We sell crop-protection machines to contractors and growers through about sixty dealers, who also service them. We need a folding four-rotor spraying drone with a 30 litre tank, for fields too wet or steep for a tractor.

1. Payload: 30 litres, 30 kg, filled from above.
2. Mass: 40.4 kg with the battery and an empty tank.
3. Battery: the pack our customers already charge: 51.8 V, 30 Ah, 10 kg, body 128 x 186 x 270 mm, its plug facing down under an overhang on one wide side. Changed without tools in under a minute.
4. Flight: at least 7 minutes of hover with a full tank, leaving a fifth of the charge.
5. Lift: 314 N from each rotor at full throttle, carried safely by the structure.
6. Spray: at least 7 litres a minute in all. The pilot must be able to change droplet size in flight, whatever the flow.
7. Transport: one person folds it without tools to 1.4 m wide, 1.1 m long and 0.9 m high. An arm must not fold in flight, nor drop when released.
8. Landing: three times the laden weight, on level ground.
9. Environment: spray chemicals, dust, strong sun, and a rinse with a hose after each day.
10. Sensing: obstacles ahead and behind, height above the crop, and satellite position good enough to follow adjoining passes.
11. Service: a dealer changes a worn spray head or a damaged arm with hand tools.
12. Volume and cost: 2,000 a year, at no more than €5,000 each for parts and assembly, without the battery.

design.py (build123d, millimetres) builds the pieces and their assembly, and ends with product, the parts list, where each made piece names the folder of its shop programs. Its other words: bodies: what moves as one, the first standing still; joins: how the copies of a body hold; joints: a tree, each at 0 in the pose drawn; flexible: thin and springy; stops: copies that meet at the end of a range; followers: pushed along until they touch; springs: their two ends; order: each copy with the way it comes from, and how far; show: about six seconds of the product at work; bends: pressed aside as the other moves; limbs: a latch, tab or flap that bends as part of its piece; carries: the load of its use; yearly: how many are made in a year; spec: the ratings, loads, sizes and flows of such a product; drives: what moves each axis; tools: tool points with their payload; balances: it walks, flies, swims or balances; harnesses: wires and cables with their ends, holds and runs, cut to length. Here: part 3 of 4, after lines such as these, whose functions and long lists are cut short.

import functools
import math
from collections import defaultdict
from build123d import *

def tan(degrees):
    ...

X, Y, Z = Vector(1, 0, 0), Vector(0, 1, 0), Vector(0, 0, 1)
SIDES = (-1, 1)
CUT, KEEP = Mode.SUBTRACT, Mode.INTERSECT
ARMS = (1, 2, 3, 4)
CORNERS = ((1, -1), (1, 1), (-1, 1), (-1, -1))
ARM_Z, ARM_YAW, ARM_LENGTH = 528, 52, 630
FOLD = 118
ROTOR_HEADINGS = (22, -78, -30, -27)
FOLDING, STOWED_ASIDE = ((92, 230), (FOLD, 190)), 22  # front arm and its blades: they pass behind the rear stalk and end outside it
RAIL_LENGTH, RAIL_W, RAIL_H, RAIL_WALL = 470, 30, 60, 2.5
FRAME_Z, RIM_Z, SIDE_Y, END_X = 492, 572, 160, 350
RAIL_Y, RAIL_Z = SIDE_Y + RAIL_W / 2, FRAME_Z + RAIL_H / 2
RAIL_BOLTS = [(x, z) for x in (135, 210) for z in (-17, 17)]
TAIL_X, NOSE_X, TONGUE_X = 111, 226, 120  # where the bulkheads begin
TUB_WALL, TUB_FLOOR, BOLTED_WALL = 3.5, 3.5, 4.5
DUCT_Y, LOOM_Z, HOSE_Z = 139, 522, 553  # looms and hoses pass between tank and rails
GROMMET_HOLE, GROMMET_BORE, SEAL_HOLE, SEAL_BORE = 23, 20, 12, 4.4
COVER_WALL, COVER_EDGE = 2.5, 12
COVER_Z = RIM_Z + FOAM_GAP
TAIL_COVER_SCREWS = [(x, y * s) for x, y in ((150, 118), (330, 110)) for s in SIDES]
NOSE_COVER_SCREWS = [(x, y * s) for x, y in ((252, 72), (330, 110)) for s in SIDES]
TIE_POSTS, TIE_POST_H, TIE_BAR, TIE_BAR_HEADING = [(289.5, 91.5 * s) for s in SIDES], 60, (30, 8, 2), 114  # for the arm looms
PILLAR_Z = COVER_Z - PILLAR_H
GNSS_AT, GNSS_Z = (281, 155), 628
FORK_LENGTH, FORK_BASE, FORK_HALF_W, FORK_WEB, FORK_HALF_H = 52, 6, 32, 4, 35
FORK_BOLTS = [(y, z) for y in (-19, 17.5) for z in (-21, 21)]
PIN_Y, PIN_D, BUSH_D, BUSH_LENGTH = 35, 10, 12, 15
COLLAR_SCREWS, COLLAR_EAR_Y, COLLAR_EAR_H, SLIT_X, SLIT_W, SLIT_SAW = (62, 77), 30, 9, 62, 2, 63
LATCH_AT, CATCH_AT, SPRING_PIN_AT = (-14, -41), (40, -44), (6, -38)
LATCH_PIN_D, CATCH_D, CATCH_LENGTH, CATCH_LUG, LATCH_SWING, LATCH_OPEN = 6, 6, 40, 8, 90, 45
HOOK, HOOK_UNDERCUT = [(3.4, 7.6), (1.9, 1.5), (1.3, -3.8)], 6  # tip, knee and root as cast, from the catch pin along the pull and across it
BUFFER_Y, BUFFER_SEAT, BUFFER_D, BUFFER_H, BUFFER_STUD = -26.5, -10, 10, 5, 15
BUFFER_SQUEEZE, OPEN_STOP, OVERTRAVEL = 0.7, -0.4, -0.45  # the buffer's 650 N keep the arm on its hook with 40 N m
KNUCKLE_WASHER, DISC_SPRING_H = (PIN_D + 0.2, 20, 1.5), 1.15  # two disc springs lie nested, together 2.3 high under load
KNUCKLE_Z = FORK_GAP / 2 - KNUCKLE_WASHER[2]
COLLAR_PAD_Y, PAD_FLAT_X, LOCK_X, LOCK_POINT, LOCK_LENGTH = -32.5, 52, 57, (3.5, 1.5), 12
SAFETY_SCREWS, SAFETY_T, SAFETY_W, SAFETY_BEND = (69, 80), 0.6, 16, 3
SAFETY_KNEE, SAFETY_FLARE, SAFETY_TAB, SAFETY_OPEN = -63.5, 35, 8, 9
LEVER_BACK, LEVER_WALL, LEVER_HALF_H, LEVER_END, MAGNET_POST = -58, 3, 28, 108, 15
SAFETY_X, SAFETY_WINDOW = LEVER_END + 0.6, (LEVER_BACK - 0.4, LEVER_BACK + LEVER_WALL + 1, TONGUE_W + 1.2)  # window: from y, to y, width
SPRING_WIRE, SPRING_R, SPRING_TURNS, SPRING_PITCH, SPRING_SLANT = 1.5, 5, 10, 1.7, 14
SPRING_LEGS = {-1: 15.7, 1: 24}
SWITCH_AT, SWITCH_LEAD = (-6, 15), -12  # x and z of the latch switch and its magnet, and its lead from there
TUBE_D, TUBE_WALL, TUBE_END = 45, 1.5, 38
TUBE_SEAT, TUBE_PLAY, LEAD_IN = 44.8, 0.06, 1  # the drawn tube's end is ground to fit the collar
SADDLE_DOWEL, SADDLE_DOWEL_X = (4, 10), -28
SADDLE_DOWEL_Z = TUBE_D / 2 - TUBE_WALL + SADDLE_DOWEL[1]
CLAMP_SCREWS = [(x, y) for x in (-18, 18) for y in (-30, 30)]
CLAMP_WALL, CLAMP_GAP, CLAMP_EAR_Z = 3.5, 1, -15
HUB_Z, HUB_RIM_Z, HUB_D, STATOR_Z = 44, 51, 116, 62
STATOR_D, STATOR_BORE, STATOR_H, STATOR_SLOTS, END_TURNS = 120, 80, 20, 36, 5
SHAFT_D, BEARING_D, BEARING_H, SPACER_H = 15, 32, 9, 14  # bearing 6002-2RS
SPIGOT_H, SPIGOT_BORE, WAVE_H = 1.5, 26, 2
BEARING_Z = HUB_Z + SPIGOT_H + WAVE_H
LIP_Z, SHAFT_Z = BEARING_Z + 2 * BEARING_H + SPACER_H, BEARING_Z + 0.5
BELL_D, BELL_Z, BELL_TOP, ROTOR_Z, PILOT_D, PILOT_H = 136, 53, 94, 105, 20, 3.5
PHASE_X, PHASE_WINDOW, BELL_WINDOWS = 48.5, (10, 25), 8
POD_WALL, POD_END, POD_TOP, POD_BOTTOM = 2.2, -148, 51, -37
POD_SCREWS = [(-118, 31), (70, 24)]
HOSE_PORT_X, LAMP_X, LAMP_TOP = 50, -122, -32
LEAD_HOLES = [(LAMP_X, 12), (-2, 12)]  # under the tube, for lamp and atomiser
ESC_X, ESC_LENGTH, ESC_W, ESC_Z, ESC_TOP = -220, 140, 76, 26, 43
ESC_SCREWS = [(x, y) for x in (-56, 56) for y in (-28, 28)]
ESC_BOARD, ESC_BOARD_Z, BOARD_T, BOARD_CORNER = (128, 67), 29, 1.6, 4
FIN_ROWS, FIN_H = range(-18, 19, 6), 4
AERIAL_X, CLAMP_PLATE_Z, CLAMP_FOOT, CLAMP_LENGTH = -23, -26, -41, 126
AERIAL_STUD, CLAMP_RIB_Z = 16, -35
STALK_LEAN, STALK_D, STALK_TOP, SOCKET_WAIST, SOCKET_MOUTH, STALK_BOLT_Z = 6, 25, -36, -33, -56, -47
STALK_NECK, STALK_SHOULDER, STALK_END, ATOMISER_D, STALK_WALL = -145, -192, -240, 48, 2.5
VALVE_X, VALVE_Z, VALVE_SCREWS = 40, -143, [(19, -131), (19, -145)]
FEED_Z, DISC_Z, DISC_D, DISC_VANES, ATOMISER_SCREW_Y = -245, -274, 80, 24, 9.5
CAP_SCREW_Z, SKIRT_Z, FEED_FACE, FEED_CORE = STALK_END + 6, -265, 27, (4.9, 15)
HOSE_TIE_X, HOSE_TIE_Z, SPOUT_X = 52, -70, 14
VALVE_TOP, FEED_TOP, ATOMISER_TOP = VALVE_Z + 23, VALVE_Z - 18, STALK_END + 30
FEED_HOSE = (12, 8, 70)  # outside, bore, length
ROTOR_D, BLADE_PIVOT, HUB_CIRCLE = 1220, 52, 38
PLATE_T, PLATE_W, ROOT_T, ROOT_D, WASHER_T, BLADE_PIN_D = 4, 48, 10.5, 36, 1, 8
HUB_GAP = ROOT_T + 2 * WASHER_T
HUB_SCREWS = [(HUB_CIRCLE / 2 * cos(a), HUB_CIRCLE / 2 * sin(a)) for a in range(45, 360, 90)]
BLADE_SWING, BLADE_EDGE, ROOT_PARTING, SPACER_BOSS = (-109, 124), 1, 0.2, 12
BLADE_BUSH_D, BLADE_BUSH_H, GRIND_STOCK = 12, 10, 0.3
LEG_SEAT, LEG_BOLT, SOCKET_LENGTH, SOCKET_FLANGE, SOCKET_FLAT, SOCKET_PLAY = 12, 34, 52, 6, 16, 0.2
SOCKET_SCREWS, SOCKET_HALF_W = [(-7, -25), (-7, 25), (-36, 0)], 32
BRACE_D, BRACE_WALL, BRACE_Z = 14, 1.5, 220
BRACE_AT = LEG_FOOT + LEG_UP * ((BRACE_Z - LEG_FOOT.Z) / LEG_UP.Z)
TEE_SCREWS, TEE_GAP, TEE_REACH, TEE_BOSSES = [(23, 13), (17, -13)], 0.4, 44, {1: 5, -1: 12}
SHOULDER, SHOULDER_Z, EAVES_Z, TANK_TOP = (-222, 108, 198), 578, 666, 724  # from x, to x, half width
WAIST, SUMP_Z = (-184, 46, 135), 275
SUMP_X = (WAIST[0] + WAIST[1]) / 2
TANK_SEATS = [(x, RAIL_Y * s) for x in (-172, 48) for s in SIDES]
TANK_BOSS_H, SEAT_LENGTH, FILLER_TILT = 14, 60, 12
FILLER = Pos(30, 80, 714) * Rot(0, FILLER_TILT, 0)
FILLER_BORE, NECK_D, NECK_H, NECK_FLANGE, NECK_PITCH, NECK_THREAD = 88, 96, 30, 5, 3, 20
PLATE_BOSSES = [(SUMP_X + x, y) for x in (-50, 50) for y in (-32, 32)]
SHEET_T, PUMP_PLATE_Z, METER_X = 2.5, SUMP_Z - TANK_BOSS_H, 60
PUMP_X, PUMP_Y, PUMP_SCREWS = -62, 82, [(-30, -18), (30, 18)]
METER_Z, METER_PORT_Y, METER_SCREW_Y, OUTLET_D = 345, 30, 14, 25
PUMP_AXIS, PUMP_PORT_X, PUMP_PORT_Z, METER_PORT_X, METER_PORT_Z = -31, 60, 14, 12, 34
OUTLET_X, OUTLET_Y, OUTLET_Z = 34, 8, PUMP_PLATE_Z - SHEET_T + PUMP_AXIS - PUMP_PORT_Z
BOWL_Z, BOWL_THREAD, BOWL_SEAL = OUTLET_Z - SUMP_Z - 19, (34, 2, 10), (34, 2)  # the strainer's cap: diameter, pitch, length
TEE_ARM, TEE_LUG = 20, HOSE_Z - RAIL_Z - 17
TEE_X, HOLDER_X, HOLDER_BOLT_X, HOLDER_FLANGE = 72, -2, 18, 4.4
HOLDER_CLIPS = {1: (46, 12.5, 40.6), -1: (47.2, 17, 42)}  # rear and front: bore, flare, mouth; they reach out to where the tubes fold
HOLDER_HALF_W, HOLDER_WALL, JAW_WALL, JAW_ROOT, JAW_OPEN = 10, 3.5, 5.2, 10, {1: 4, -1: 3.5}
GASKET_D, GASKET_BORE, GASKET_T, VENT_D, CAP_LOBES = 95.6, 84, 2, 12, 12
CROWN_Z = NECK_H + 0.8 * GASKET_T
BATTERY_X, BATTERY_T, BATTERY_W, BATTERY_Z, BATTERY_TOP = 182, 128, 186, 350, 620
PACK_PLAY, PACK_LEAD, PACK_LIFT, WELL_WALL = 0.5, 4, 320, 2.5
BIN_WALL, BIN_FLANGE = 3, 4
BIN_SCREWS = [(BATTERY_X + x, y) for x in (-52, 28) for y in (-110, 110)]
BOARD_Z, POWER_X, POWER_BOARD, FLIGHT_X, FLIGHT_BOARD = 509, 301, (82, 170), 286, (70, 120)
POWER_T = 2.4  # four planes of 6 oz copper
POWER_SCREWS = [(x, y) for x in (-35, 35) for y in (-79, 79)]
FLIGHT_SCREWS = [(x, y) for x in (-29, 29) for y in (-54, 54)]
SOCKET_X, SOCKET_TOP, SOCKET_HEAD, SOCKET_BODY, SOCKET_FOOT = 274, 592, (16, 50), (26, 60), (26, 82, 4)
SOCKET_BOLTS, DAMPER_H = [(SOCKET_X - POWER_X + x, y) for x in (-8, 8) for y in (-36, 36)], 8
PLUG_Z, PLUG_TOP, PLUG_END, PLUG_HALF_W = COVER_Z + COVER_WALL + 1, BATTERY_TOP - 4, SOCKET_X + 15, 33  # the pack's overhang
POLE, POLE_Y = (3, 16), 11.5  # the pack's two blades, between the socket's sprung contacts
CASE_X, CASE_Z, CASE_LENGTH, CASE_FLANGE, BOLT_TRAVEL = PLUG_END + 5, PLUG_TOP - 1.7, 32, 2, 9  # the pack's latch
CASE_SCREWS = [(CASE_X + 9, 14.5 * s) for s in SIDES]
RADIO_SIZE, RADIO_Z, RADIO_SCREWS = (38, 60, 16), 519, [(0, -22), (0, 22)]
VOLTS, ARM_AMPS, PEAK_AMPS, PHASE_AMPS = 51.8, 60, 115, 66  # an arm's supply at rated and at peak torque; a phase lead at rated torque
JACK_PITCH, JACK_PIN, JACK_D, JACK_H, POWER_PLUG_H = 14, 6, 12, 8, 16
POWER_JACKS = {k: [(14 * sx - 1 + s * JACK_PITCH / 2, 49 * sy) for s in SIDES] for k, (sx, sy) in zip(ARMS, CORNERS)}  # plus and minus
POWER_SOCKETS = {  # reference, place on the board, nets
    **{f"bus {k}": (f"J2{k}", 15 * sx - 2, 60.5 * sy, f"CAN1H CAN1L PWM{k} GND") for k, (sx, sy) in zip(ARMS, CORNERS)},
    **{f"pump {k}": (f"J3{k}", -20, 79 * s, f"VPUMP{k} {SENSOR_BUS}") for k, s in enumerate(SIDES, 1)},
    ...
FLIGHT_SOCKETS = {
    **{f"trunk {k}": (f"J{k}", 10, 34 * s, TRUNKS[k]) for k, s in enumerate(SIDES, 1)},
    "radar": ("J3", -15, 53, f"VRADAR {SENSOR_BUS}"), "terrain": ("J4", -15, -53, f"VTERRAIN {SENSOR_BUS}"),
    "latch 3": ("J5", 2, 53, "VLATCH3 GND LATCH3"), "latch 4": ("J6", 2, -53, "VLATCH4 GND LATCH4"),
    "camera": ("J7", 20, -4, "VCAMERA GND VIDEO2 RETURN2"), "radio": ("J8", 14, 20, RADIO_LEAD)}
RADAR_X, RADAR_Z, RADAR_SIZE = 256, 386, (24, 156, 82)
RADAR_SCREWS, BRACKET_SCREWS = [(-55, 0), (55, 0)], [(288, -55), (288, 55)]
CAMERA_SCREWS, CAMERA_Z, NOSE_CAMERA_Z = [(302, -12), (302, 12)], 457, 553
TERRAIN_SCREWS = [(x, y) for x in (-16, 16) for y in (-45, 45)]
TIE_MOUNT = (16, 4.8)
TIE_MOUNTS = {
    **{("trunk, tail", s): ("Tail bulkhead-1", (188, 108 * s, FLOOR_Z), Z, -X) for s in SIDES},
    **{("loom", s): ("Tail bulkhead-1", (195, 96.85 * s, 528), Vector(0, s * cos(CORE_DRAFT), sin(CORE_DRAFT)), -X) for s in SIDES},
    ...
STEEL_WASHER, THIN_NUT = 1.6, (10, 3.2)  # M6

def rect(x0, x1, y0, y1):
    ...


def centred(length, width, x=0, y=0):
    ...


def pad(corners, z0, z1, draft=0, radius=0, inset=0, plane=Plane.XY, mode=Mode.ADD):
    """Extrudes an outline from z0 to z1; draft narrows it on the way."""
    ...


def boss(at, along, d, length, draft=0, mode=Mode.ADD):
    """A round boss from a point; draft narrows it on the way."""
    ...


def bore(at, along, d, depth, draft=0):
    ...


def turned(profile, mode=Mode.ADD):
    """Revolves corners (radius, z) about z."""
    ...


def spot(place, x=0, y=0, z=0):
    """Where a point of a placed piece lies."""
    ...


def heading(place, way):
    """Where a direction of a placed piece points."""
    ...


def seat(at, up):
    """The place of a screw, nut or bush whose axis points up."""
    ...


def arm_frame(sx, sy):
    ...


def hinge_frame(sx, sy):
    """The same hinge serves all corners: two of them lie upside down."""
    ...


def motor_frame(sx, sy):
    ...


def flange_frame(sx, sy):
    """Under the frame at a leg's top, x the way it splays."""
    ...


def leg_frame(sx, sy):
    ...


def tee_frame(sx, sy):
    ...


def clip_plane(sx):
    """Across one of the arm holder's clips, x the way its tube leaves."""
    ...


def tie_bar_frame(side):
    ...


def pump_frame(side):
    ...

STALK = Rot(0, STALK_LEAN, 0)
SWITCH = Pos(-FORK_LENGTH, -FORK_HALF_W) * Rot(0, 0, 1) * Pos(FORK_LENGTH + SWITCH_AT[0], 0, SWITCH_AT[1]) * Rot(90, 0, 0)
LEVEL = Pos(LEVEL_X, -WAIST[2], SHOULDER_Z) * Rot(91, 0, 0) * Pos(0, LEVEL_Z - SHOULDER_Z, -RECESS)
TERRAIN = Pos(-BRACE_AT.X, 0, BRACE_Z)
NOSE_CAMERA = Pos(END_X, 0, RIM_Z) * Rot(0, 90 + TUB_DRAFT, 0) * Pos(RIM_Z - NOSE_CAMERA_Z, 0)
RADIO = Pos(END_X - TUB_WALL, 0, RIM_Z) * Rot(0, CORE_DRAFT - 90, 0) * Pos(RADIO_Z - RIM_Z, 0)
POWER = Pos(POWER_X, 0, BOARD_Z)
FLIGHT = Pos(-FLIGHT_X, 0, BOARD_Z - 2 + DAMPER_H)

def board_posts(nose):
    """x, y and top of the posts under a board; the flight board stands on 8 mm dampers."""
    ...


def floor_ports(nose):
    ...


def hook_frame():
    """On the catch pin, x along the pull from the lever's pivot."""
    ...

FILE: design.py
def make_feed_elbow():
    shoulder = FEED_TOP - FEED_HOSE[2]
    with BuildPart() as elbow:
        boss((FEED_FACE, 0, FEED_Z), -X, 6, 5)
        boss((FEED_FACE, 0, FEED_Z), X, 10, VALVE_X - FEED_FACE)
        boss((VALVE_X, 0, FEED_Z - 7), Z, 13, shoulder - FEED_Z + 7)
        boss((VALVE_X, 0, shoulder), Z, FEED_HOSE[1] + 0.3, 13)
        bore((FEED_FACE - 5, 0, FEED_Z), X, 3.5, VALVE_X - FEED_FACE + 5)
        bore((VALVE_X, 0, FEED_Z - 3), Z, 5, 40)
    return elbow.part


def make_tank_boss():
    """Spin-weld boss with a blind brass thread; hangs from z = 0."""
    with BuildPart() as stud:
        turned([(0, 0), (11, 0), (11, -3), (8, -4), (8, -TANK_BOSS_H), (3, -TANK_BOSS_H), (3, -2), (0, -2)])
    return stud.part


def make_strainer():
    """Spin-weld housing with two push-in ports, open below."""
    with BuildPart() as outlet:
        turned([(BOWL_THREAD[0] / 2, BOWL_Z), (21, BOWL_Z), (21, -4), (25, -3), (25, 0), (OUTLET_D / 2, 0), (OUTLET_D / 2, -6), (BOWL_THREAD[0] / 2, -10)])
        for s in SIDES:
            boss((14, s * OUTLET_Y, OUTLET_Z - SUMP_Z), X, 12, OUTLET_X - 14)
            bore((0, s * OUTLET_Y, OUTLET_Z - SUMP_Z), X, 7, OUTLET_X)
        bore((0, 0, BOWL_Z), Z, BOWL_THREAD[0], 40)
    return outlet.part


def make_strainer_cap():
    """Screws out downward with its mesh thimble and the dirt in it, and so drains the tank."""
    # The mesh in the thimble's two windows is left undrawn
    r, top, floor = BOWL_THREAD[0] / 2, BOWL_Z + BOWL_THREAD[2], BOWL_Z - 0.8 * BOWL_SEAL[1]
    with BuildPart() as cap:
        turned([(0, BOWL_Z - 6), (22, BOWL_Z - 6, 2), (22, BOWL_Z), (r + 2.6, BOWL_Z), (r + 2.6, floor), (r, floor), (r, top), (OUTLET_D / 2 - 0.1, top),
                (OUTLET_D / 2 - 0.1, -1), (OUTLET_D / 2 - 2, -1), (OUTLET_D / 2 - 2, BOWL_Z), (0, BOWL_Z)])
        pad(centred(30, 12), top + 3, -12, mode=CUT)
        pad(centred(36, 5), BOWL_Z - 6, BOWL_Z - 15, 2, 2)
    return cap.part


def make_o_ring(inside, cord):
    with BuildPart() as ring:
        Torus((inside + cord) / 2, cord / 2)
    return ring.part


def make_vent():
    with BuildPart() as vent:
        turned([(1, -1.5), (VENT_D / 2 + 1, -1.5), (VENT_D / 2 + 1, 0), (VENT_D / 2, 0), (VENT_D / 2, 3.5), (11, 3.5), (9, 6), (1, 6)])
    return vent.part


def make_level_sensor():
    with BuildPart() as sensor:
        pad(centred(47.6, 40), 0, 4, radius=3)
    return sensor.part


def make_pump():
    """Hangs by its foot at z = 0; the head with both ports faces +x."""
    with BuildPart() as pump:
        pad(centred(76, 48), 0, -10, radius=5)
        boss((-72, 0, PUMP_AXIS), X, 52, 82)
        pad(centred(58, 58, 0, PUMP_AXIS), 10, PUMP_PORT_X - 12, radius=14, plane=Plane.YZ)
        for s in SIDES:
            boss((PUMP_PORT_X, 0, PUMP_AXIS + s * PUMP_PORT_Z), -X, 16, 12)
            bore((PUMP_PORT_X, 0, PUMP_AXIS + s * PUMP_PORT_Z), -X, 7, 20)
        bore((-72, 0, PUMP_AXIS), X, 30.2, 70)
        for x, y in PUMP_SCREWS:
            bore((x, y, 0), -Z, 4, 9)
    return pump.part


def make_pump_rotor():
    with BuildPart() as rotor:
        boss((-71, 0, PUMP_AXIS), X, 30.1, 68.9)
        pad(centred(3, 22, 0, PUMP_AXIS), -71, -69, plane=Plane.YZ, mode=CUT)
    return rotor.part


def make_flow_meter():
    """Two upright channels; its back is at x = 0."""
    with BuildPart() as meter:
        pad(rect(0, 2 * METER_PORT_X, -42, 42), -22, 22, radius=6)
        for s in SIDES:
            boss((METER_PORT_X, s * METER_PORT_Y, -METER_PORT_Z), Z, 15, 2 * METER_PORT_Z)
            bore((METER_PORT_X, s * METER_PORT_Y, -METER_PORT_Z), Z, 6, 2 * METER_PORT_Z)
            bore((0, s * METER_SCREW_Y, 0), X, 4, 9)
    return meter.part


def make_hose_tee():
    """Push-in tee on a stand-off; its run lies along x, its branch points to -y."""
    with BuildPart() as tee:
        boss((-TEE_ARM, 0, 0), X, 14, 2 * TEE_ARM)
        boss((0, 0, 0), -Y, 13, TEE_ARM)
        pad(centred(11, 2 * TEE_LUG + 11), -4, -10, radius=5, plane=Plane.XZ)
        for s in SIDES:
            boss((0, 4, s * TEE_LUG), Y, 10, SIDE_Y - DUCT_Y - 4)
            bore((0, 4, s * TEE_LUG), Y, 4.3, 20)
        bore((-TEE_ARM, 0, 0), X, 6, 2 * TEE_ARM)
        bore((0, 0, 0), -Y, 5.5, TEE_ARM)
    return tee.part


def make_radar():
    """Looks along +x; its back is at x = 0."""
    deep, wide, high = RADAR_SIZE
    with BuildPart() as radar:
        pad(centred(wide, high), 0, deep - 4, radius=6, plane=Plane.YZ)
        pad(centred(wide - 8, high - 8), deep - 4, deep, 30, 6, plane=Plane.YZ)
        for y, z in centred(wide - 6, high - 6):
            boss((0, y, z), X, 13, deep - 2)
        for y, z in RADAR_SCREWS:
            bore((0, y, z), X, 4, 9)
    return radar.part


def make_terrain_radar():
    """Looks down; the brace lies in a groove along y, half a millimetre proud so that the clips squeeze it."""
    with BuildPart() as radar:
        pad(centred(60, 130), -0.5, -22, 14, 12)
        bore((0, -70, 0), Y, BRACE_D, 140)
        for x, y in TERRAIN_SCREWS:
            bore((x, y, 0), -Z, 4, 10)
    return radar.part


def make_saddle_clip():
    with BuildPart() as clip:
        boss((0, -6, 0), Y, BRACE_D + 3, 12)
        split(bisect_by=Plane.XY)
        pad(centred(44, 12), 0, 1.5, radius=3)
        bore((0, -6, 0), Y, BRACE_D, 12)
        for x in {x for x, y in TERRAIN_SCREWS}:
            bore((x, 0, 0), Z, 4.5, 1.5)
    return clip.part


def make_tail_camera():
    """A bar with a lens between two lamps, on a foot under the tail."""
    with BuildPart() as camera:
        pad(rect(295, 338, -19, 19), FRAME_Z, FRAME_Z - 3, radius=5)
        pad(rect(312, 338, -19, 19), FRAME_Z, CAMERA_Z, radius=5)
        pad(centred(132, 34, 0, CAMERA_Z), 312, 344, radius=10, plane=Plane.YZ)
        for y, d in ((-46, 24), (0, 16), (46, 24)):
            boss((344, y, CAMERA_Z), X, d, 3, 20)
        for x, y in CAMERA_SCREWS:
            bore((x, y, FRAME_Z), -Z, 4.5, 3)
    return camera.part


def make_nose_camera():
    with BuildPart() as camera:
        turned([(0, -14), (8, -14), (8, 0), (12, 0), (12, 18, 2), (7, 18), (6, 16), (0, 16)])
    return camera.part


def make_radio():
    """Sealed air unit for commands, telemetry and both cameras; its back is at z = 0, an aerial's socket in each end."""
    with BuildPart() as radio:
        pad(centred(*RADIO_SIZE[:2]), 0, RADIO_SIZE[2], radius=3)
        for x, y in RADIO_SCREWS:
            bore((x, y, 0), Z, 3, 7)
    return radio.part


def make_power_jack():
    """Stands on the board at z = 0, its pin soldered through it."""
    with BuildPart() as jack:
        turned([(0, -3), (JACK_PIN / 2 - 0.05, -3), (JACK_PIN / 2 - 0.05, 0), (JACK_D / 2, 0), (JACK_D / 2, JACK_H), (3.5, JACK_H), (3.5, 1), (0, 1)])
    return jack.part


def make_power_plug():
    top = JACK_H + POWER_PLUG_H
    with BuildPart() as plug:
        turned([(0, 1.5), (3.5, 1.5), (3.5, JACK_H), (JACK_D / 2, JACK_H), (JACK_D / 2, top - 5), (4, top), (0, top)])
    return plug.part


def make_battery_socket():
    """A bolted foot, a body whose shoulder carries the cover's gasket, and a head that tapers to find the pack's plug."""
    foot = BOARD_Z + POWER_T
    with BuildPart() as socket:
        pad(centred(*SOCKET_FOOT[:2]), foot, foot + SOCKET_FOOT[2], radius=4)
        pad(centred(*SOCKET_BODY), foot, RIM_Z, radius=4)
        pad(centred(*SOCKET_HEAD), RIM_Z, SOCKET_TOP - 4, radius=3)
        pad(centred(*SOCKET_HEAD), SOCKET_TOP - 4, SOCKET_TOP, 30, 3)
        for s in SIDES:
            pad(centred(POLE[0], POLE[1] + 2, 0, s * POLE_Y), SOCKET_TOP, PLUG_Z, mode=CUT)
        for x, y in SOCKET_BOLTS:
            bore((POWER_X + x - SOCKET_X, y, foot), Z, 4.5, SOCKET_FOOT[2])
    return socket.part


def make_latch_case():
    """The fixed part of a spring bolt; x from its mouth, z from its seat."""
    with BuildPart() as case:
        pad(rect(0, CASE_LENGTH, -20, 20), 0, CASE_FLANGE, radius=3)
        pad(rect(0, CASE_LENGTH, -8.5, 8.5), 0, 11, radius=2)
        pad(rect(0, 20 + BOLT_TRAVEL, -6.1, 6.1), CASE_FLANGE, 9.1, mode=CUT)
        pad(rect(8, 14 + BOLT_TRAVEL, -4.1, 4.1), 9, 11, mode=CUT)
        for x, y in CASE_SCREWS:
            bore((x - CASE_X, y, 0), Z, 4.3, CASE_FLANGE)
    return case.part


def make_latch_bolt():
    """The falling pack pushes its bevel back; its square underside then lies 7 mm over the pack until a finger draws the knob."""
    with BuildPart() as bolt:
        pad([(-12, CASE_FLANGE), (20, CASE_FLANGE), (20, 9), (-4, 9)], -6, 6, plane=Plane.XZ)
        pad(rect(8, 14, -4, 4), 9, 19)
    return bolt.part


def make_battery():
    """The pack, with its plug under an overhang and a handle; x from its middle."""
    plug = SOCKET_X - BATTERY_X
    with BuildPart() as pack:
        pad(centred(BATTERY_T, BATTERY_W), BATTERY_Z, BATTERY_TOP, radius=9)
        chamfer(pack.edges().group_by(Axis.Z)[0], PACK_LEAD)
        pad(rect(0, PLUG_END - BATTERY_X, -PLUG_HALF_W, PLUG_HALF_W), PLUG_Z, PLUG_TOP, radius=6)
        pad(centred(*SOCKET_HEAD, plug), PLUG_Z, SOCKET_TOP + 1, radius=3, inset=-PACK_PLAY - 0.3, mode=CUT)
        for s in SIDES:
            pad(centred(*POLE, plug, s * POLE_Y), SOCKET_TOP + 1, PLUG_Z + 5)
        pad(centred(84, 110), BATTERY_TOP, BATTERY_TOP - 18, 20, 14, mode=CUT)
        grip = [(BATTERY_TOP, 76), (BATTERY_TOP + 20, 58, 8), (BATTERY_TOP + 20, -58, 8), (BATTERY_TOP, -76), (BATTERY_TOP, -60), (BATTERY_TOP + 10, -50),
                (BATTERY_TOP + 10, 50), (BATTERY_TOP, 60)]
        pad([(p[1], p[0], *p[2:]) for p in grip], -11, 11, plane=Plane.YZ)
    return pack.part


# ---------------------------------------------------------------- where each copy goes, and in what order

PLACES, BODIES = defaultdict(list), defaultdict(list)
ORDER, JOINS, JOINTS, STOPS, SPRINGS, DRIVES, LIMBS, FOLLOWERS, BENDS = ([] for _ in range(9))


def copy(name, place, body="frame"):
    PLACES[name].append(place)
    BODIES[body].append(f"{name}-{len(PLACES[name])}")
    return BODIES[body][-1]

class Bench:
    """Steps of assembly, given in the frame of one limb."""

    def __init__(self, frame=Location(), body="frame", steps=None):
        self.frame, self.body, self.steps = frame, body, [] if steps is None else steps

    def at(self, place=Location(), body=None):
        """The same steps, seen from another place or for another body."""
        return Bench(self.frame * place, body or self.body, self.steps)

    def aside(self, place=Location(), body=None):
        """A sub-assembly of its own."""
        return Bench(self.frame * place, body or self.body)

    def put(self, copies, way, travel):
        self.steps.append({"put": copies, "from": heading(self.frame, way), "travel": travel} if self.steps else {"put": copies})

    def fit(self, name, way=Z, travel=60, place=Location()):
        fitted = copy(name, self.frame * place, self.body)
        self.put([fitted], way, travel)
        return fitted

    def fasten(self, name, points, up, travel=20):
        """Screws or nuts that bear on points and come from up."""
        copies = [copy(name, self.frame * seat(p, up), self.body) for p in points]
        self.put(copies, up, travel)
        return copies

    def screw(self, d, length, points, up):
        # Each screw in tapped metal gets medium thread locker, which is listed as no join
        return self.fasten(f"Screw M{d}x{length}", points, up, length + 2)

    def bolt(self, d, length, points, up, grip):
        self.screw(d, length, points, up)
        self.fasten(f"Lock nut M{d}", [Vector(p) - up * grip for p in points], -up, length - grip + 1)

    def mount(self, name, group, way, travel):
        self.steps.append({"group": name, "steps": group.steps})
        self.put([f"@{name}"], way, travel)

    def hinge(self, name, at, axis, **more):
        """A hinge on this body; the body that it moves has its name."""
        JOINTS.append({"name": name, "type": "hinge", "on": self.body, "moves": name, "at": spot(self.frame, *at), "axis": heading(self.frame, axis), **more})

    def limb(self, name, of, box, at, axis, angle):
        """A part of a piece that bends about its root."""
        LIMBS.append({"name": name, "of": of, "box": box, "at": spot(self.frame, *at), "axis": heading(self.frame, axis), "range": [0, angle]})


def join(a, b, how):
    JOINS.append([a, b, how])


def holder_jaws(side, holder, sy):
    """Each jaw bends aside as its tube passes."""
    for sx, (d, *_) in HOLDER_CLIPS.items():
        k, clip = CORNERS.index((sx, sy)) + 1, clip_plane(sx)
        for s, name in zip(SIDES, (f"lower jaw {k}", f"upper jaw {k}")):
            root = clip.from_local_coords((-d / 2, s * (JAW_ROOT + 1)))
            low, high = sorted((root.Z, root.Z + 30 * s))
            side.limb(name, holder, [(-11, root.Y - JAW_WALL, low), (11, root.Y + d + 10, high)], root, X * s, JAW_OPEN[sx])
            FOLLOWERS.append({"joint": name, "between": [name, f"Arm tube-{k}"], "toward": -1})


def build_frame(shop):
    ends = {1: shop, -1: shop.at(Rot(0, 0, 180))}
    ends[1].fit("Tail bulkhead")
    for s in SIDES:
        shop.fit("Side rail", Y * s, 60, Pos(0, s * RAIL_Y, RAIL_Z))
    ends[-1].fit("Nose bulkhead", X, 140)
    for s in SIDES:
        shop.bolt(6, 45, [(sx * x, s * (SIDE_Y + RAIL_W), RAIL_Z + z) for sx in SIDES for x, z in RAIL_BOLTS], Y * s, RAIL_W + BOLTED_WALL)
        side = shop.at(Pos(HOLDER_X, s * (SIDE_Y + RAIL_W), RAIL_Z) * Rot(0, 0, 90 - 90 * s))
        holder_jaws(side, side.fit("Arm holder", Y, 20), s)
        side.fasten("Holder washer", [(x * HOLDER_BOLT_X, HOLDER_FLANGE, -17) for x in SIDES], Y)
        side.bolt(5, 45, [(x * HOLDER_BOLT_X, HOLDER_FLANGE + 1, -17) for x in SIDES], Y, RAIL_W + HOLDER_FLANGE + 1)
        shop.fit("Hose tee", Y * -s, 20, Pos(TEE_X, s * DUCT_Y, HOSE_Z) * Rot(0, 0, 90 - 90 * s))
        shop.bolt(4, 55, [(TEE_X, s * (SIDE_Y + RAIL_W), HOSE_Z - TEE_LUG)], Y * s, SIDE_Y + RAIL_W - DUCT_Y - 4)
    for sx, end in ends.items():
        wall, tub = (TAIL_X, "Tail bulkhead-1") if sx > 0 else (NOSE_X, "Nose bulkhead-1")
        ducts = [(wall + TUB_WALL / 2 + (RIM_Z - z) * tan(1), s * DUCT_Y, z) for s in SIDES for z in (LOOM_Z, HOSE_Z)]
        for grommet in end.fasten("Grommet", ducts, X, 10) + end.fasten("Cable seal", [(*p, FRAME_Z + TUB_FLOOR / 2) for p in floor_ports(sx < 0)], -Z, 10):
            join(grommet, tub, "snap")
    for k, corner in zip(ARMS, CORNERS):
        hinge = shop.at(hinge_frame(*corner))
        fork = hinge.fit("Hinge fork", X, 30)
        hinge.bolt(6, 20, [(FORK_BASE - FORK_LENGTH, y, z) for y, z in FORK_BOLTS], X, FORK_BASE + BOLTED_WALL)
        join(hinge.fit("Latch switch", -Y, 30, SWITCH), fork, "glue")
        # The buffer is screwed out until the lever shuts with a firm hand, and locked by its nut
        stop = hinge.aside()
        stop.fasten("Hinge buffer", [(BUFFER_SQUEEZE, BUFFER_Y, 0)], X)
        stop.fasten("Thin nut M6", [(BUFFER_SEAT + THIN_NUT[1], BUFFER_Y, 0)], -X)
        hinge.mount(f"buffer {k}", stop, X, 20)


def build_gear(shop):
    for s in SIDES:
        side = shop.at(Rot(0, 0, 90 - 90 * s))
        gear = side.aside()
        gear.fit("Landing loop")
        for sx in SIDES:
            leg = gear.at(leg_frame(sx, 1))
            leg.fit("Leg socket", Z, 50)
            leg.bolt(5, 40, [(0, SOCKET_FLAT, -LEG_BOLT)], Y, 2 * SOCKET_FLAT)
        side.mount(f"gear {'left' if s < 0 else 'right'}", gear, -Z, 40)
        side.screw(5, 16, [spot(flange_frame(sx, 1), *p, -SOCKET_FLANGE) for sx in SIDES for p in SOCKET_SCREWS], -Z)
    for sx in SIDES:
        tees = [shop.at(tee_frame(sx, sy)) for sy in SIDES]
        halves = [("Tee base", -Z), ("Tee cap", Z)]
        for tee, sy in zip(tees, SIDES):
            tee.fit(*halves[sx * sy > 0], 25)
        shop.fit("Cross brace", heading(tee_frame(sx, -sx), Z), 30, Pos(sx * BRACE_AT.X, 0, BRACE_Z))
        for tee, sy in zip(tees, SIDES):
            half = tee.fit(*halves[sx * sy < 0], 25)
            tee.fasten("Tapping screw 3.5x16", [(*p, TEE_BOSSES[1]) for p in TEE_SCREWS], Z)
            join(half, f"Landing loop-{1 + (sy > 0)}", "clamp")
            join(half, f"Cross brace-{1 + (sx > 0)}", "clamp")
    brace = shop.at(TERRAIN)
    brace.fit("Terrain radar", -Z, 20)
    for y in sorted({y for x, y in TERRAIN_SCREWS}):
        join(brace.fit("Saddle clip", Z, 20, Pos(0, y, 0)), "Cross brace-1", "clamp")
    brace.fasten("Screw M4x10", [(*p, 1.5) for p in TERRAIN_SCREWS], Z, 60)


def build_avionics(shop):
    nose = shop.at(Rot(0, 0, 180))
    shop.fit("Battery bin", -Z, 20, Pos(BATTERY_X, 0, 0))
    shop.screw(5, 12, [(*p, FRAME_Z - BIN_FLANGE) for p in BIN_SCREWS], -Z)
    for piece, at, up, along in TIE_MOUNTS.values():
        join(shop.fit("Tie mount", up, 90 if up == Z else 10, Plane(at, along, up).location), piece, "glue")
    shop.fit("Tail camera", -Z, 20)
    shop.screw(4, 10, [(*p, FRAME_Z - 3) for p in CAMERA_SCREWS], -Z)
    for name, end in (("tail radar", shop), ("nose radar", nose)):
        radar = end.aside()
        radar.fit("Radar bracket")
        radar.fit("Radar", X, 20, Pos(RADAR_X + SHEET_T, 0, RADAR_Z))
        radar.screw(4, 10, [(RADAR_X, y, RADAR_Z + z) for y, z in RADAR_SCREWS], -X)
        end.mount(name, radar, -Z, 20)
        end.fasten("Screw M4x10", [(*p, FRAME_Z - SHEET_T) for p in BRACKET_SCREWS], -Z, 160)
    lens = nose.at(NOSE_CAMERA)
    lens.fit("Nose camera", Z, 20)
    lens.fasten("Thin nut M16", [(0, 0, -TUB_WALL - 0.2)], -Z, 12)
    nose.at(RADIO).fit("Radio", Z, 20)
    nose.at(RADIO).screw(3, 8, [(*p, -TUB_WALL - 0.3) for p in RADIO_SCREWS], -Z)
    power = shop.aside()
    # The flight board comes coated with resin; the power board is coated once its battery socket and jacks are soldered in, so that no joint stays bare.
    # Each small plug is packed with silicone grease before it goes in
    board = power.fit("Power board", place=POWER)
    join(power.fit("Battery socket", Z, 20, Pos(SOCKET_X, 0, 0)), board, "solder")
    for x, y in sum(POWER_JACKS.values(), []):
        unit = [copy(name, POWER * Pos(x, y, POWER_T)) for name in ("Power jack", "Power plug")]
        power.put(unit, Z, 20)
        join(unit[0], board, "solder")
    shop.mount("power board", power, Z, 90)
    shop.at(POWER).screw(3, 8, [(*p, POWER_T) for p in POWER_SCREWS], Z)
    shop.at(POWER).fasten("Screw M4x14", [(*p, POWER_T + SOCKET_FOOT[2]) for p in SOCKET_BOLTS], Z, 90)
    shop.fasten("Tie post", [(*p, PILLAR_Z) for p in TIE_POSTS], Z, 90)
    for s in SIDES:
        shop.fit("Tie bar", Z, 20, tie_bar_frame(s))
        shop.at(tie_bar_frame(s)).screw(4, 10, [(0, 0, TIE_BAR[2])], Z)
    nose.fasten("Damper", board_posts(True), Z)
    shop.fit("Flight board", Z, 80, FLIGHT)
    shop.at(FLIGHT).screw(3, 6, [(*p, BOARD_T) for p in FLIGHT_SCREWS], Z)


def build_motor(tip, k, spin):
    motor, rotor = tip.aside(), f"rotor {k}"
    hub, inner = motor.fit("Stator hub"), []
    for z in (LIP_Z - BEARING_H, BEARING_Z):
        outer = copy("Bearing outer ring", tip.frame * Pos(0, 0, z), tip.body)
        inner.append(copy("Bearing inner ring", tip.frame * Pos(0, 0, z), rotor))
        motor.put([outer, inner[-1]], -Z, 40)
        if z > BEARING_Z:
            join(outer, hub, "press")
            motor.at(body=rotor).fit("Bearing spacer", -Z, 30, Pos(0, 0, BEARING_Z + BEARING_H))
    join(motor.fit("Phase grommet", -Z, 10), hub, "snap")
    stator = motor.fit("Stator", Z, 30)
    join(stator, hub, "glue")
    cup = tip.aside(Rot(0, 0, rotor_angle(k)), rotor)
    bell, ring, shaft = cup.fit("Motor bell"), cup.fit("Magnet ring", -Z, 35), cup.fit("Motor shaft", Z, 70)
    join(ring, bell, "glue")
    for part in (bell, *inner):
        join(shaft, part, "press")
    # The bell is balanced to G6.3 with putty under its crown, then pressed in with the lower inner ring on the anvil
    motor.mount(f"bell {k}", cup, Z, 45)
    motor.at(body=rotor).fasten("Shaft washer", [(0, 0, BEARING_Z)], -Z)
    motor.at(body=rotor).screw(6, 12, [(0, 0, BEARING_Z - STEEL_WASHER)], -Z)
    # Laden hover: 186 N at 2050 rpm and 9.5 N m. Full throttle: 314 N at 2580 rpm and 16 N m, for which the winding takes 117 A at 45 V.
    tip.hinge(rotor, (0, 0, STATOR_Z), Z * spin)
    DRIVES.append({"joint": rotor, "by": [stator, ring], "rated": 11, "peak": 16, "speed": 3600 * 6})
    return motor


def build_stalk(tip, k):
    stem = tip.aside(STALK)
    stem.fit("Stalk")
    valve = stem.fit("Drip valve", Y, 30)
    stem.screw(3, 8, [(x, -1.5, z) for x, z in VALVE_SCREWS], -Y)
    join(stem.fit("Feed hose", -Z, 20, Pos(VALVE_X, 0, FEED_TOP - FEED_HOSE[2])), valve, "press")
    tip.at(STALK).mount(f"stalk {k}", stem, -Z, 30)
    tip.at(STALK).bolt(4, 40, [(0, SOCKET_FLAT, STALK_BOLT_Z)], Y, 2 * SOCKET_FLAT)


def build_atomiser(tip, k):
    """The head is a wear part: it comes off with two screws and a plug."""
    stem, head, disc = tip.at(STALK), tip.aside(STALK), f"disc {k}"
    head.fit("Atomiser cap")
    motor = [copy("Atomiser motor", head.frame, tip.body), copy("Atomiser shaft", head.frame, disc)]
    head.put(motor, Z, 50)
    head.screw(3, 8, [(0, s * ATOMISER_SCREW_Y, STALK_END - 3) for s in SIDES], -Z)
    join(f"Feed hose-{k}", head.fit("Feed elbow", X, 10), "press")
    head.at(body=disc).fit("Atomiser disc", -Z, 20)
    head.at(body=disc).screw(3, 8, [(0, 0, DISC_Z)], -Z)
    stem.mount(f"atomiser {k}", head, -Z, 40)
    for s in SIDES:
        stem.fasten("Tapping screw 2.9x9.5", [(0, s * (ATOMISER_D / 2 + 0.5), CAP_SCREW_Z)], Y * s)
    stem.hinge(disc, (0, 0, STALK_END), Z)
    DRIVES.append({"joint": disc, "by": motor, "rated": 0.07, "peak": 0.14, "speed": 12000 * 6})


def build_controller(tip, k, tube, front):
    box = tip.at(Pos(ESC_X, 0, 0))
    base = box.fit("Controller base")
    for gasket in ("Port gasket", "Lid gasket"):
        join(box.fit(gasket, Z, 10), base, "glue")
    box.fit("Controller board", Z, 20, Pos(0, 0, ESC_BOARD_Z))
    sink = box.aside()
    lid = sink.fit("Controller lid")
    join(sink.fit("Thermal pad", -Z, 20), lid, "glue")
    box.mount(f"controller lid {k}", sink, Z, 20)
    join(box.fit("Controller clamp", -Z, 30), tube, "clamp")
    box.screw(4, 65, [(*p, CLAMP_PLATE_Z) for p in ESC_SCREWS], -Z)
    if front:
        box.fit("Aerial", -Z, 15, Pos(AERIAL_X, 0, CLAMP_FOOT))
        join(box.fit("Arm bumper", Z, 10, Pos(AERIAL_X, 0, ESC_TOP + FIN_H)), lid, "glue")


def stowed(k, aside=STOWED_ASIDE):
    """Joint values that lay both blades of a rotor back along its arm; the front ones lie so many degrees aside."""
    sx, sy = CORNERS[k - 1]
    return {f"rotor {k}": round(-sx * sy * (90 - rotor_angle(k)) - aside * (sx < 0)), f"blade {k}a": 90, f"blade {k}b": -90}


def rotor_angle(k):
    """From the arm to the rotor's first blade."""
    sx, sy = CORNERS[k - 1]
    return (ROTOR_HEADINGS[k - 1] - sy * (90 - sx * (90 - ARM_YAW))) % 180


def build_arm(shop, k):
    (sx, sy), name = CORNERS[k - 1], f"arm {k}"
    arm = shop.aside(body=name)
    tip, root = arm.at(motor_frame(sx, sy)), arm.at(hinge_frame(sx, sy))
    collar = root.fit("Arm collar")
    for s in SIDES:
        join(*root.fasten("Hinge bush", [(0, PIN_Y, s * (KNUCKLE_Z - BUSH_LENGTH))], Z * s), collar, "press")
    catch = root.fit("Catch pin", Z, 35, Pos(*CATCH_AT, -CATCH_LENGTH / 2))
    join(catch, collar, "press")
    tube = tip.fit("Arm tube", X, 90)
    root.fasten("Lock screw", [(LOCK_X, (TUBE_PLAY - TUBE_SEAT) / 2, 0)], -Y)
    root.screw(5, 16, [(x, COLLAR_EAR_Y, COLLAR_EAR_H) for x in COLLAR_SCREWS], Z)
    join(collar, tube, "clamp")
    safety = root.fit("Safety catch", -Y, 20)
    root.screw(4, 6, [(x, COLLAR_PAD_Y - SAFETY_T, 0) for x in SAFETY_SCREWS], -Y)
    leg = [(SAFETY_X - 1, SAFETY_KNEE - SAFETY_TAB, -SAFETY_W), (SAFETY_X + SAFETY_TAB, COLLAR_PAD_Y - SAFETY_BEND - SAFETY_T, SAFETY_W)]
    root.limb(f"safety {k}", safety, leg, (SAFETY_X + SAFETY_T / 2, leg[1][1]), Z, SAFETY_OPEN)
    join(tip.fit("Tube bush", X, 20, Pos(TUBE_END, 0, 0) * Rot(0, 90, 0)), tube, "glue")
    for bush in tip.fasten("Lead bush", [(x, 0, -TUBE_D / 2) for x, d in LEAD_HOLES], -Z):
        join(bush, tube, "glue")
    mount = tip.aside()
    saddle = mount.fit("Motor saddle")
    join(*mount.fasten("Saddle dowel", [(SADDLE_DOWEL_X, 0, SADDLE_DOWEL_Z)], -Z), saddle, "press")
    tip.mount(f"saddle {k}", mount, Z, 30)
    tip.fit("Wave spring", Z, 10, Pos(0, 0, HUB_Z + SPIGOT_H))
    tip.mount(f"motor {k}", build_motor(tip, k, -sx * sy), Z, 20)
    join(tip.fit("Motor cap", -Z, 30), tube, "clamp")
    tip.screw(5, 70, [(*p, CLAMP_EAR_Z) for p in CLAMP_SCREWS], -Z)
    build_stalk(tip, k)
    build_controller(tip, k, tube, sx < 0)
    build_atomiser(tip, k)
    tip.fit("Pod right", -Y, 90)
    tip.fit("Rear lamp" if sx > 0 else "Front lamp", Y, 30, Pos(LAMP_X, 0, 0))
    tip.fit("Pod left", Y, 90)
    tip.fasten("Tapping screw 3.5x13", [(x, 3, z) for x, z in POD_SCREWS], Y, 80)

    hinge, up, latch = shop.at(hinge_frame(sx, sy)), Z * (sx * sy), f"latch {k}"
    for s in SIDES:
        root.fasten("Knuckle washer", [(0, PIN_Y, s * KNUCKLE_Z)], Z * s)
    hinge.mount(name, arm, X, 70)
    # The pin's shoulder ends inside the lower cheek: its nut is set until the washers hold 14 N m, twice what a front arm's weight turns it with
    for n in (0, 1):
        hinge.fasten("Disc spring", [Vector(0, PIN_Y) + up * (FORK_HALF_H + n * DISC_SPRING_H)], up)
    hinge.fasten("Hinge pin", [Vector(0, PIN_Y) + up * (FORK_HALF_H + 2 * DISC_SPRING_H)], up, 90)
    hinge.fasten("Lock nut M8", [Vector(0, PIN_Y) - up * FORK_HALF_H], -up, 15)
    handle = hinge.aside(body=latch)
    lever = handle.fit("Latch lever")
    join(*handle.fasten("Latch magnet", [(SWITCH_AT[0], LEVER_BACK + LEVER_WALL + MAGNET_POST, SWITCH_AT[1])], Y), lever, "glue")
    coil = Pos(*LATCH_AT) * Rot(0, 0, -SPRING_SLANT)
    spring = handle.at(body="frame").fit("Latch spring", Y, 20, coil)
    join(handle.fit("Spring pin", Z, 60, Pos(*SPRING_PIN_AT, -27.5)), lever, "press")
    hinge.mount(latch, handle, heading(hook_frame() * Rot(0, 0, HOOK_UNDERCUT), -Y), 30)
    hinge.fasten("Latch pin", [Vector(LATCH_AT) + up * FORK_HALF_H], up, 80)
    join(*hinge.fasten("Pin clip", [Vector(LATCH_AT) - up * (FORK_HALF_H + 0.32)], -up, 6), f"Latch pin-{k}", "snap")
    tips = {s: spot(hinge.frame * coil, s * SPRING_LEGS[s], SPRING_R, -s * SPRING_TURNS * SPRING_PITCH / 2) for s in SIDES}
    SPRINGS.append({"copy": spring, "from": ["frame", tips[-1]], "to": [latch, tips[1]]})
    hinge.hinge(latch, LATCH_AT, -Z, range=[0, LATCH_SWING], after={f"safety {k}": SAFETY_OPEN, name: OVERTRAVEL}, holds_by=[safety, lever])
    # The latch holds the open arm; folded, it lies in the arm holder's jaws
    hinge.hinge(name, (0, PIN_Y), Z, range=[OVERTRAVEL, FOLD], after={latch: LATCH_OPEN, **stowed(k), **stowed(5 - k)}, holds_by=[lever, catch])
    BENDS.append([f"Hinge buffer-{k}", collar])
    STOPS.extend({"joint": name, "at": at, "between": [collar, f"Hinge fork-{k}"]} for at in (OVERTRAVEL, FOLD))
    STOPS.append({"joint": latch, "at": 0, "between": [lever, catch]})


def build_rotor(shop, k):
    sx, sy = CORNERS[k - 1]
    top = shop.at(motor_frame(sx, sy) * Pos(0, 0, ROTOR_Z) * Rot(0, 0, rotor_angle(k)), f"rotor {k}")
    hub, pivots = top.aside(), [Vector(s * BLADE_PIVOT, 0) for s in (1, -1)]
    hub.fit("Hub plate")
    hub.fit("Hub spacer", Z, 20, Pos(0, 0, PLATE_T))
    washers = hub.fasten("Friction washer", [p + Z * PLATE_T for p in pivots], Z)
    # The blades of a rotor are paired on a moment scale, within 0.1 %
    for letter, turn, pivot, washer in zip("ab", (0, 180), pivots, washers):
        name = f"blade {k}{letter}"
        wing = hub.aside(Pos(pivot + Z * (PLATE_T + HUB_GAP / 2)) * Rot(0, 0, turn), name)
        core, blade = (wing.fit(f"{shot} {'CW' if sx == sy else 'CCW'}") for shot in ("Blade core", "Blade"))
        join(blade, core, "overmould")
        join(wing.fit("Blade bush", Z, 15, Pos(0, 0, -BLADE_BUSH_H / 2)), core, "press")
        hub.mount(name, wing, Z, 20)
        hub.hinge(name, pivot + Z * (PLATE_T + HUB_GAP / 2), Z, range=sorted(-sx * sy * end for end in BLADE_SWING), holds_by=[washer, blade])
    hub.fasten("Friction washer", [p + Z * (PLATE_T + WASHER_T + ROOT_T) for p in pivots], Z)
    hub.fit("Hub plate", Z, 20, Pos(0, 0, PLATE_T + HUB_GAP))
    hub.fasten("Blade pin", [p + Z * (2 * PLATE_T + HUB_GAP) for p in pivots], Z, 35)
    hub.fasten("Washer M6", pivots, -Z)
    hub.fasten("Lock nut M6", [p - Z * STEEL_WASHER for p in pivots], -Z)
    top.mount(f"rotor {k}", hub, Z, 20)
    top.screw(5, 30, [(*p, 2 * PLATE_T + HUB_GAP) for p in HUB_SCREWS], Z)


def build_tank(shop):
    bench = shop.aside()
    tank = bench.fit("Tank")
    for x, y, z in [(*p, SHOULDER_Z) for p in TANK_SEATS] + [(*p, SUMP_Z) for p in PLATE_BOSSES]:
        join(bench.fit("Tank boss", -Z, 10, Pos(x, y, z)), tank, "weld")
    join(bench.fit("Strainer", -Z, 40, Pos(SUMP_X, 0, SUMP_Z)), tank, "weld")
    join(bench.at(FILLER).fit("Filler neck", Z, 10), tank, "weld")
    holder, sensor = bench.at(LEVEL).fit("Sensor holder", Z, 10), copy("Level sensor", LEVEL)
    bench.steps.append({"put": [sensor], "path": [heading(LEVEL, Y * 45), heading(LEVEL, Z * 20)]})
    join(holder, tank, "weld")
    join(sensor, holder, "snap")
    pumps = bench.aside()
    pumps.fit("Pump plate")
    for k, s in enumerate(SIDES, 1):
        pump, name = pumps.at(pump_frame(s)), f"pump {k}"
        unit = [copy("Pump", pump.frame), copy("Pump rotor", pump.frame, name)]
        pump.put(unit, -Z, 20)
        pump.screw(4, 10, [(*p, SHEET_T) for p in PUMP_SCREWS], Z)
        pump.hinge(name, (-40, 0, PUMP_AXIS), X)
        DRIVES.append({"joint": name, "by": unit, "rated": 0.15, "peak": 0.4, "speed": 3000 * 6})
    pumps.fit("Flow meter", X, 20, Pos(METER_X, 0, METER_Z))
    pumps.screw(4, 10, [(METER_X - SHEET_T, s * METER_SCREW_Y, METER_Z) for s in SIDES], -X)
    bench.mount("pumps", pumps, -Z, 130)
    bench.screw(6, 12, [(*p, PUMP_PLATE_Z - SHEET_T) for p in PLATE_BOSSES], -Z)
    shop.put([copy("Tank seat", Pos(*p, FRAME_Z + RAIL_H)) for p in TANK_SEATS], Z, 30)
    shop.mount("tank", bench, Z, 420)
    shop.fasten("Tank washer", [(*p, FRAME_Z) for p in TANK_SEATS], -Z)
    shop.screw(6, 80, [(*p, FRAME_Z - STEEL_WASHER) for p in TANK_SEATS], -Z)
    sump = shop.at(Pos(SUMP_X, 0, SUMP_Z))
    bowl = sump.aside(body="strainer")
    bowl.fit("Strainer cap")
    bowl.fit("Strainer seal", Z, 90, Pos(0, 0, BOWL_Z - 0.4 * BOWL_SEAL[1]))
    sump.mount("strainer cap", bowl, -Z, 90)
    sump.hinge("strainer", (0, 0, BOWL_Z), -Z, type="screw", pitch=BOWL_THREAD[1], range=[0, 1980], comes_out=True)
    lid = shop.aside(FILLER, "filler")
    cap = lid.fit("Filler cap")
    lid.fit("Cap gasket", -Z, 30, Pos(0, 0, CROWN_Z - GASKET_T))
    join(lid.fit("Vent", Z, 10, Pos(0, 0, CROWN_Z)), cap, "snap")
    shop.at(FILLER).mount("filler cap", lid, Z, 30)
    shop.at(FILLER).hinge("filler", (0, 0, NECK_H), Z, type="screw", pitch=NECK_PITCH, range=[0, 2400], comes_out=True)


def close_up(shop):
    hood, nose = shop.aside(), shop.at(Rot(0, 0, 180))
    for end, name, points in ((shop, "Tail", TAIL_COVER_SCREWS), (nose, "Nose", NOSE_COVER_SCREWS)):
        end.fasten("Cover pillar", [(*p, PILLAR_Z) for p in points], Z, 90)
        join(end.fit(f"{name} gasket", Z, 40), f"{name} bulkhead-1", "glue")
    hood.fit("Tail cover")
    hood.fasten("GNSS antenna", [(GNSS_AT[0], s * GNSS_AT[1], GNSS_Z) for s in SIDES], Z)
    hood.fasten("Thin nut M10", [(GNSS_AT[0], s * GNSS_AT[1], GNSS_Z - COVER_WALL) for s in SIDES], -Z, 10)
    case, bolt = (copy(name, Pos(CASE_X, 0, CASE_Z), body) for name, body in (("Latch case", "frame"), ("Latch bolt", "pack latch")))
    hood.put([case, bolt], Z, 30)
    hood.bolt(4, 14, [(*p, CASE_Z + CASE_FLANGE) for p in CASE_SCREWS], Z, CASE_FLANGE + 4)
    shop.mount("tail cover", hood, Z, 100)
    shop.fasten("Screw M4x10", [(*p, COVER_Z + COVER_WALL) for p in TAIL_COVER_SCREWS], Z, 100)
    nose.fit("Nose cover", Z, 100)
    nose.fasten("Screw M4x10", [(*p, COVER_Z + COVER_WALL) for p in NOSE_COVER_SCREWS], Z, 100)

def insert_pack(shop):
    """The last step, so that no motor can start under someone's hands."""
    case, bolt = "Latch case-1", "Latch bolt-1"
    pack = shop.at(body="pack").fit("Battery", Z, PACK_LIFT, Pos(BATTERY_X, 0, 0))
    shop.steps[-1]["aside"] = {bolt: X * BOLT_TRAVEL}
    shop.hinge("pack latch", (CASE_X + 10, 0, CASE_Z + 5), X, type="slide", range=[0, BOLT_TRAVEL], holds_by=[case, bolt])
    shop.hinge("pack", (BATTERY_X, 0, RIM_Z), Z, type="slide", range=[0, PACK_LIFT], after={"pack latch": BOLT_TRAVEL}, comes_out=True, holds_by=[bolt, pack])
    STOPS.extend({"joint": "pack latch", "at": at, "between": [bolt, case]} for at in (0, BOLT_TRAVEL))
    STOPS.append({"joint": "pack", "at": 0, "between": [pack, "Battery bin-1"]})


def build_drone():
    shop = Bench(steps=ORDER)
    build_frame(shop)
    build_gear(shop)
    build_avionics(shop)
    for k in ARMS:
        build_arm(shop, k)
    build_tank(shop)
    close_up(shop)
    for k in ARMS:
        build_rotor(shop, k)
    insert_pack(shop)


build_drone()

# ---------------------------------------------------------------- wiring and hoses
#
# Rail     Source                                        Feeds
# VBAT     pack, 51.8 V: 175 A in a laden hover, 240 A   four arm looms (AWG8 on 120 A plugs: 43, 60 and 115 A), two pumps (3 A fuses)
#          at rated torque, 460 A for seconds at peak;   VFLIGHT (1 A fuse, right trunk)
#          its own switch and fuse cut all drives
# +12V     converter on the power board, 5 A             VNOSE (2 A fuse, left trunk); each sensor on either by a resettable fuse of its own
# VCORE    the flight board's converter on VFLIGHT, or   flight controller's 3.3 V converter; radio by a resettable fuse
#          VNOSE through a diode if that fails
# +12V     converter on each controller board, 1 A       gate drivers, 3.3 V regulator; arm lamp by a resettable fuse
#
# Each rotor motor hangs on its controller's bridge by three phase leads; each atomiser motor has a driver of its own, fused and commanded by that
# controller. CAN1 (right trunk) joins the flight board to the four controllers alone, and a PWM line to each (left trunk) backs it up. CAN2 joins it to
# the pack, pumps, radars, GNSS, flow meter and level sensor. Both run at 500 kbit/s, which allows their stubs.

HARNESSES = []
COLOURS = ("red", "black", "white", "blue", "yellow", "green", "orange", "brown", "grey", "violet")


def end_on(piece, frame, at, out, by="lead", **more):
    return {"on": piece, "by": by, "at": spot(frame, *at), "out": heading(frame, out), **more}


def power_socket(name, **more):
    return {"board": "Power board-1", "ref": POWER_SOCKETS[name][0], "keyed": "by label and length of lead", **more}


def flight_socket(name, **more):
    return {"board": "Flight board-1", "ref": FLIGHT_SOCKETS[name][0], "keyed": "by label and length of lead", **more}


def radio_end(at, out, by, **more):
    return end_on("Radio-1", Rot(0, 0, 180) * RADIO, at, out, by, **more)


def tie(piece, at, along, **more):
    return {"tie": piece, "at": at, "along": along, **more}


def mounted(name, d, **more):
    """A tie on one of the tie mounts, round a bundle of diameter d."""
    _, at, up, along = TIE_MOUNTS[name]
    return tie(f"Tie mount-{list(TIE_MOUNTS).index(name) + 1}", Vector(at) + up * (TIE_MOUNT[1] + d / 2 + 0.2), along, **more)


def sealed(end, port, side):
    """The hold of the sealing grommet in a port of the tail's floor (end 1) or the nose's (-1)."""
    at = Vector(end * port[0], side * port[1], FRAME_Z + TUB_FLOOR / 2)
    number = next(k for k, place in enumerate(PLACES["Cable seal"], 1) if (place.position - at).length < 1)
    return {"by": f"Cable seal-{number}", "at": at, "along": Z}


def single_run(name, after, start, way, end, **conductors):
    """A harness without branches; its way lists free lengths, points and holds."""
    holds = {f"hold {k}": stop for k, stop in enumerate(way) if isinstance(stop, dict)}
    run = ["a", *[f"hold {k}" if isinstance(stop, dict) else stop for k, stop in enumerate(way)], "b"]
    HARNESSES.append({"name": name, "after": after, "ends": {"a": start, "b": end}, "holds": holds, "runs": [run], **conductors})


def wires(nets, size, amps, a="a", b="b", colours=COLOURS):
    return [[net, f"{a}.{k}", f"{b}.{k}", f"{size} {colour}", amps] for k, (net, colour) in enumerate(zip(nets.split(), colours), 1)]


def cable(nets, amps, mm2=0.14):
    """Twisted pairs, of which the first carries the supply; four pairs have a screen, grounded with the second core."""
    cores = [[net, str(k), str(k), colour, amps if k < 3 else 0.02] for k, (net, colour) in enumerate(zip(nets.split(), COLOURS), 1)]
    kind, d = ("screened twisted-pair", 5.4) if len(cores) > 4 else ("twisted-pair", SEAL_BORE)
    return [{"kind": f"{len(cores)}x{mm2} {kind} PUR cable", "d": d, "from": "a", "to": "b", "cores": cores}]


HOSE, COAX = ([{"kind": kind, "d": d, "from": "a", "to": "b"}] for kind, d in (("black PU hose 8x5", 8), ("coax RG178", 1.8)))

def wire_arm(k):
    (sx, s), world = CORNERS[k - 1], Location()
    tip, root, hinge, rear = motor_frame(sx, s), arm_frame(sx, s), hinge_frame(sx, s), sx > 0
    board, hung, rail = f"Controller board-{k}", f"Lock nut M8-{k}", f"Side rail-{1 + (s > 0)}"
    pads = lambda ref: {"board": board, "ref": ref, "out": heading(tip, -Z)}
    in_tube = lambda x, inner=0, z=0: spot(tip, x, inner * sx * s, z)
    in_hinge = lambda inner, z: [spot(root, x, inner * sx * s, z) for x in (-FORK_LENGTH - 14, -30, 10, 60)]

    bar, reach = tie_bar_frame(s), 57 if rear else 52
    holds = {"plugs": tie(f"Tie bar-{1 + (s > 0)}", spot(bar, -9 - 2 * sx, -10.7 * sx * s, 2 + sx), heading(bar, X), after=hung),
             "pads": {"at": in_tube(ESC_X - 95, 0, 6), "along": heading(tip, X)}}
    if rear:
        way = [536, (280, 116 * s, 560), (266, 138 * s, 536)]
    else:
        holds |= {"well": mounted(("loom", s), 13, after=hung),
                  "rail": tie(rail, (-50, 153.4 * s, LOOM_Z - 3), -X, after=hung)}
        way = [117, (250, 112 * s, 545), "well", 262, (TAIL_X, (DUCT_Y - 1) * s, LOOM_Z - 3), (40, 150 * s, LOOM_Z - 3), "rail",
               682, (-130, 146 * s, 495), (-195, 139 * s, 514), (-NOSE_X, DUCT_Y * s, LOOM_Z - 3)]
    poles = {pole: end_on(f"Power jack-{n}", POWER, (*at, POWER_T + JACK_H + POWER_PLUG_H), Z, "solder", drawn=f"Power plug-{n}", after=hung,
                          keyed="by colour and coding rib")
             for pole, n, at in zip(("plus", "minus"), (2 * k - 1, 2 * k), POWER_JACKS[k])}
    HARNESSES.append({
        "name": f"Arm loom {k}", "after": board, "holds": holds,
        "ends": {**poles, "bus": power_socket(f"bus {k}", after=hung), "supply": pads("J1"), "command": pads("J2")},
        "runs": [["plus", reach, "plugs"], ["minus", reach, "plugs"], {"via": ["bus", reach + 3, "plugs"], "cover": "twisted"},
                 {"via": ["plugs", *way, *in_hinge(2, -7), "pads"], "cover": "braid"},
                 ["pads", 63, "supply"], {"via": ["pads", 98, in_tube(ESC_X - 42, 0, 0), "command"], "cover": "twisted"}],
        "wires": [["VBAT>VIN", "plus.1", "supply.1", "AWG8 silicone red", ARM_AMPS], ["GND", "minus.1", "supply.2", "AWG8 silicone black", ARM_AMPS],
                  *wires(f"CAN1H CAN1L PWM{k}>BACKUP GND>BACKUP_GND", "AWG26", 0.02, "bus", "command", COLOURS[2:])]})

    stator = end_on(f"Stator-{k}", tip, (PHASE_X, 0, STATOR_Z - END_TURNS), -Z, row=heading(tip, Y), pitch=6.6)
    single_run(f"Phases {k}", board, pads("J3"), [312, in_tube(-160, 0, 2), in_tube(-60, 0, 8), in_tube(35, 0, 8)], stator,
               wires=wires("PHASE_U PHASE_V PHASE_W", "AWG8 silicone", PHASE_AMPS, colours=("black", "yellow", "blue")))
    single_run(f"Atomiser lead {k}", board, pads("J4"), [385, in_tube(-145, -13, 6), in_tube(-40, -9, -12), in_tube(-3, 0, -24), spot(tip * STALK, z=-100)],
               end_on(f"Atomiser motor-{k}", tip * STALK, (0, 0, ATOMISER_TOP), Z, "M8 3", fitted_in_place=True),
               wires=wires("VDISC GND DISC_PWM", "AWG24 silicone", 2))
    single_run(f"Lamp lead {k}", board, pads("J5"), [95, in_tube(-160, -10, 0), in_tube(-135, -6, -12)],
               end_on(f"Rear lamp-{k}" if rear else f"Front lamp-{k - 2}", tip, (LAMP_X, 0, LAMP_TOP), Z), wires=wires("VLAMP GND", "AWG26 silicone", 0.1))

    tee = end_on(f"Hose tee-{1 + (s > 0)}", world, (TEE_X + sx * TEE_ARM, DUCT_Y * s, HOSE_Z), X * sx, "fitting", after=hung)
    way = ([1115, (TAIL_X + 10, DUCT_Y * s, HOSE_Z), (195, 136 * s, 600), (258, 141 * s, 556)] if rear else
           [116, mounted(("hose", s), 8, after=hung), 1158, (-120, 146 * s, 520), (-190, DUCT_Y * s, HOSE_Z), (-NOSE_X - 6, DUCT_Y * s, HOSE_Z)])
    way += [*in_hinge(4, 8), in_tube(-420, 14, 0), in_tube(-200, 14, -6), in_tube(-40, 10, -6), in_tube(22, 0, -6), in_tube(HOSE_PORT_X, 0, POD_BOTTOM),
            tie(f"Stalk-{k}", spot(tip * STALK, HOSE_TIE_X + 0.5, 0, HOSE_TIE_Z), heading(tip * STALK, -Z)), 52]
    single_run(f"Arm hose {k}", f"@stalk {k}", tee, way, end_on(f"Drip valve-{k}", tip * STALK, (VALVE_X, 0, VALVE_TOP), Z, "fitting"), cables=HOSE)

    socket = (power_socket if rear else flight_socket)(f"latch {k}", fitted_in_place=True)
    single_run(f"Latch lead {k}", "Flight board-1", end_on(f"Latch switch-{k}", hinge * SWITCH, (SWITCH_LEAD, 0, 0), -Z, pitch=1.2),
               [170 if rear else 195, spot(hinge, -30, -15, 12), spot(hinge, -FORK_LENGTH - 10, -13, 7), (310 * sx, 125 * s, 545)], socket,
               wires=wires(f"VLATCH{k} GND LATCH{k}", "AWG28", 0.01))
    if not rear:
        aerial = end_on(f"Aerial-{k - 2}", tip, (ESC_X + AERIAL_X, 0, CLAMP_FOOT + AERIAL_STUD), Z)
        single_run(f"Aerial lead {k}", f"Aerial-{k - 2}", radio_end((11, -s * RADIO_SIZE[1] / 2, 6), Y * -s, "SMA", after=hung, fitted_in_place=True),
                   [29, mounted(("aerial", s), 1.8, after=hung), 635, (-322, 90 * s, 552), (-290, 100 * s, 565), (-275, 135 * s, 535), *in_hinge(-9, -2),
                    in_tube(-400, -10, -10), in_tube(-265, -3, -7)],
                   aerial, cables=COAX)
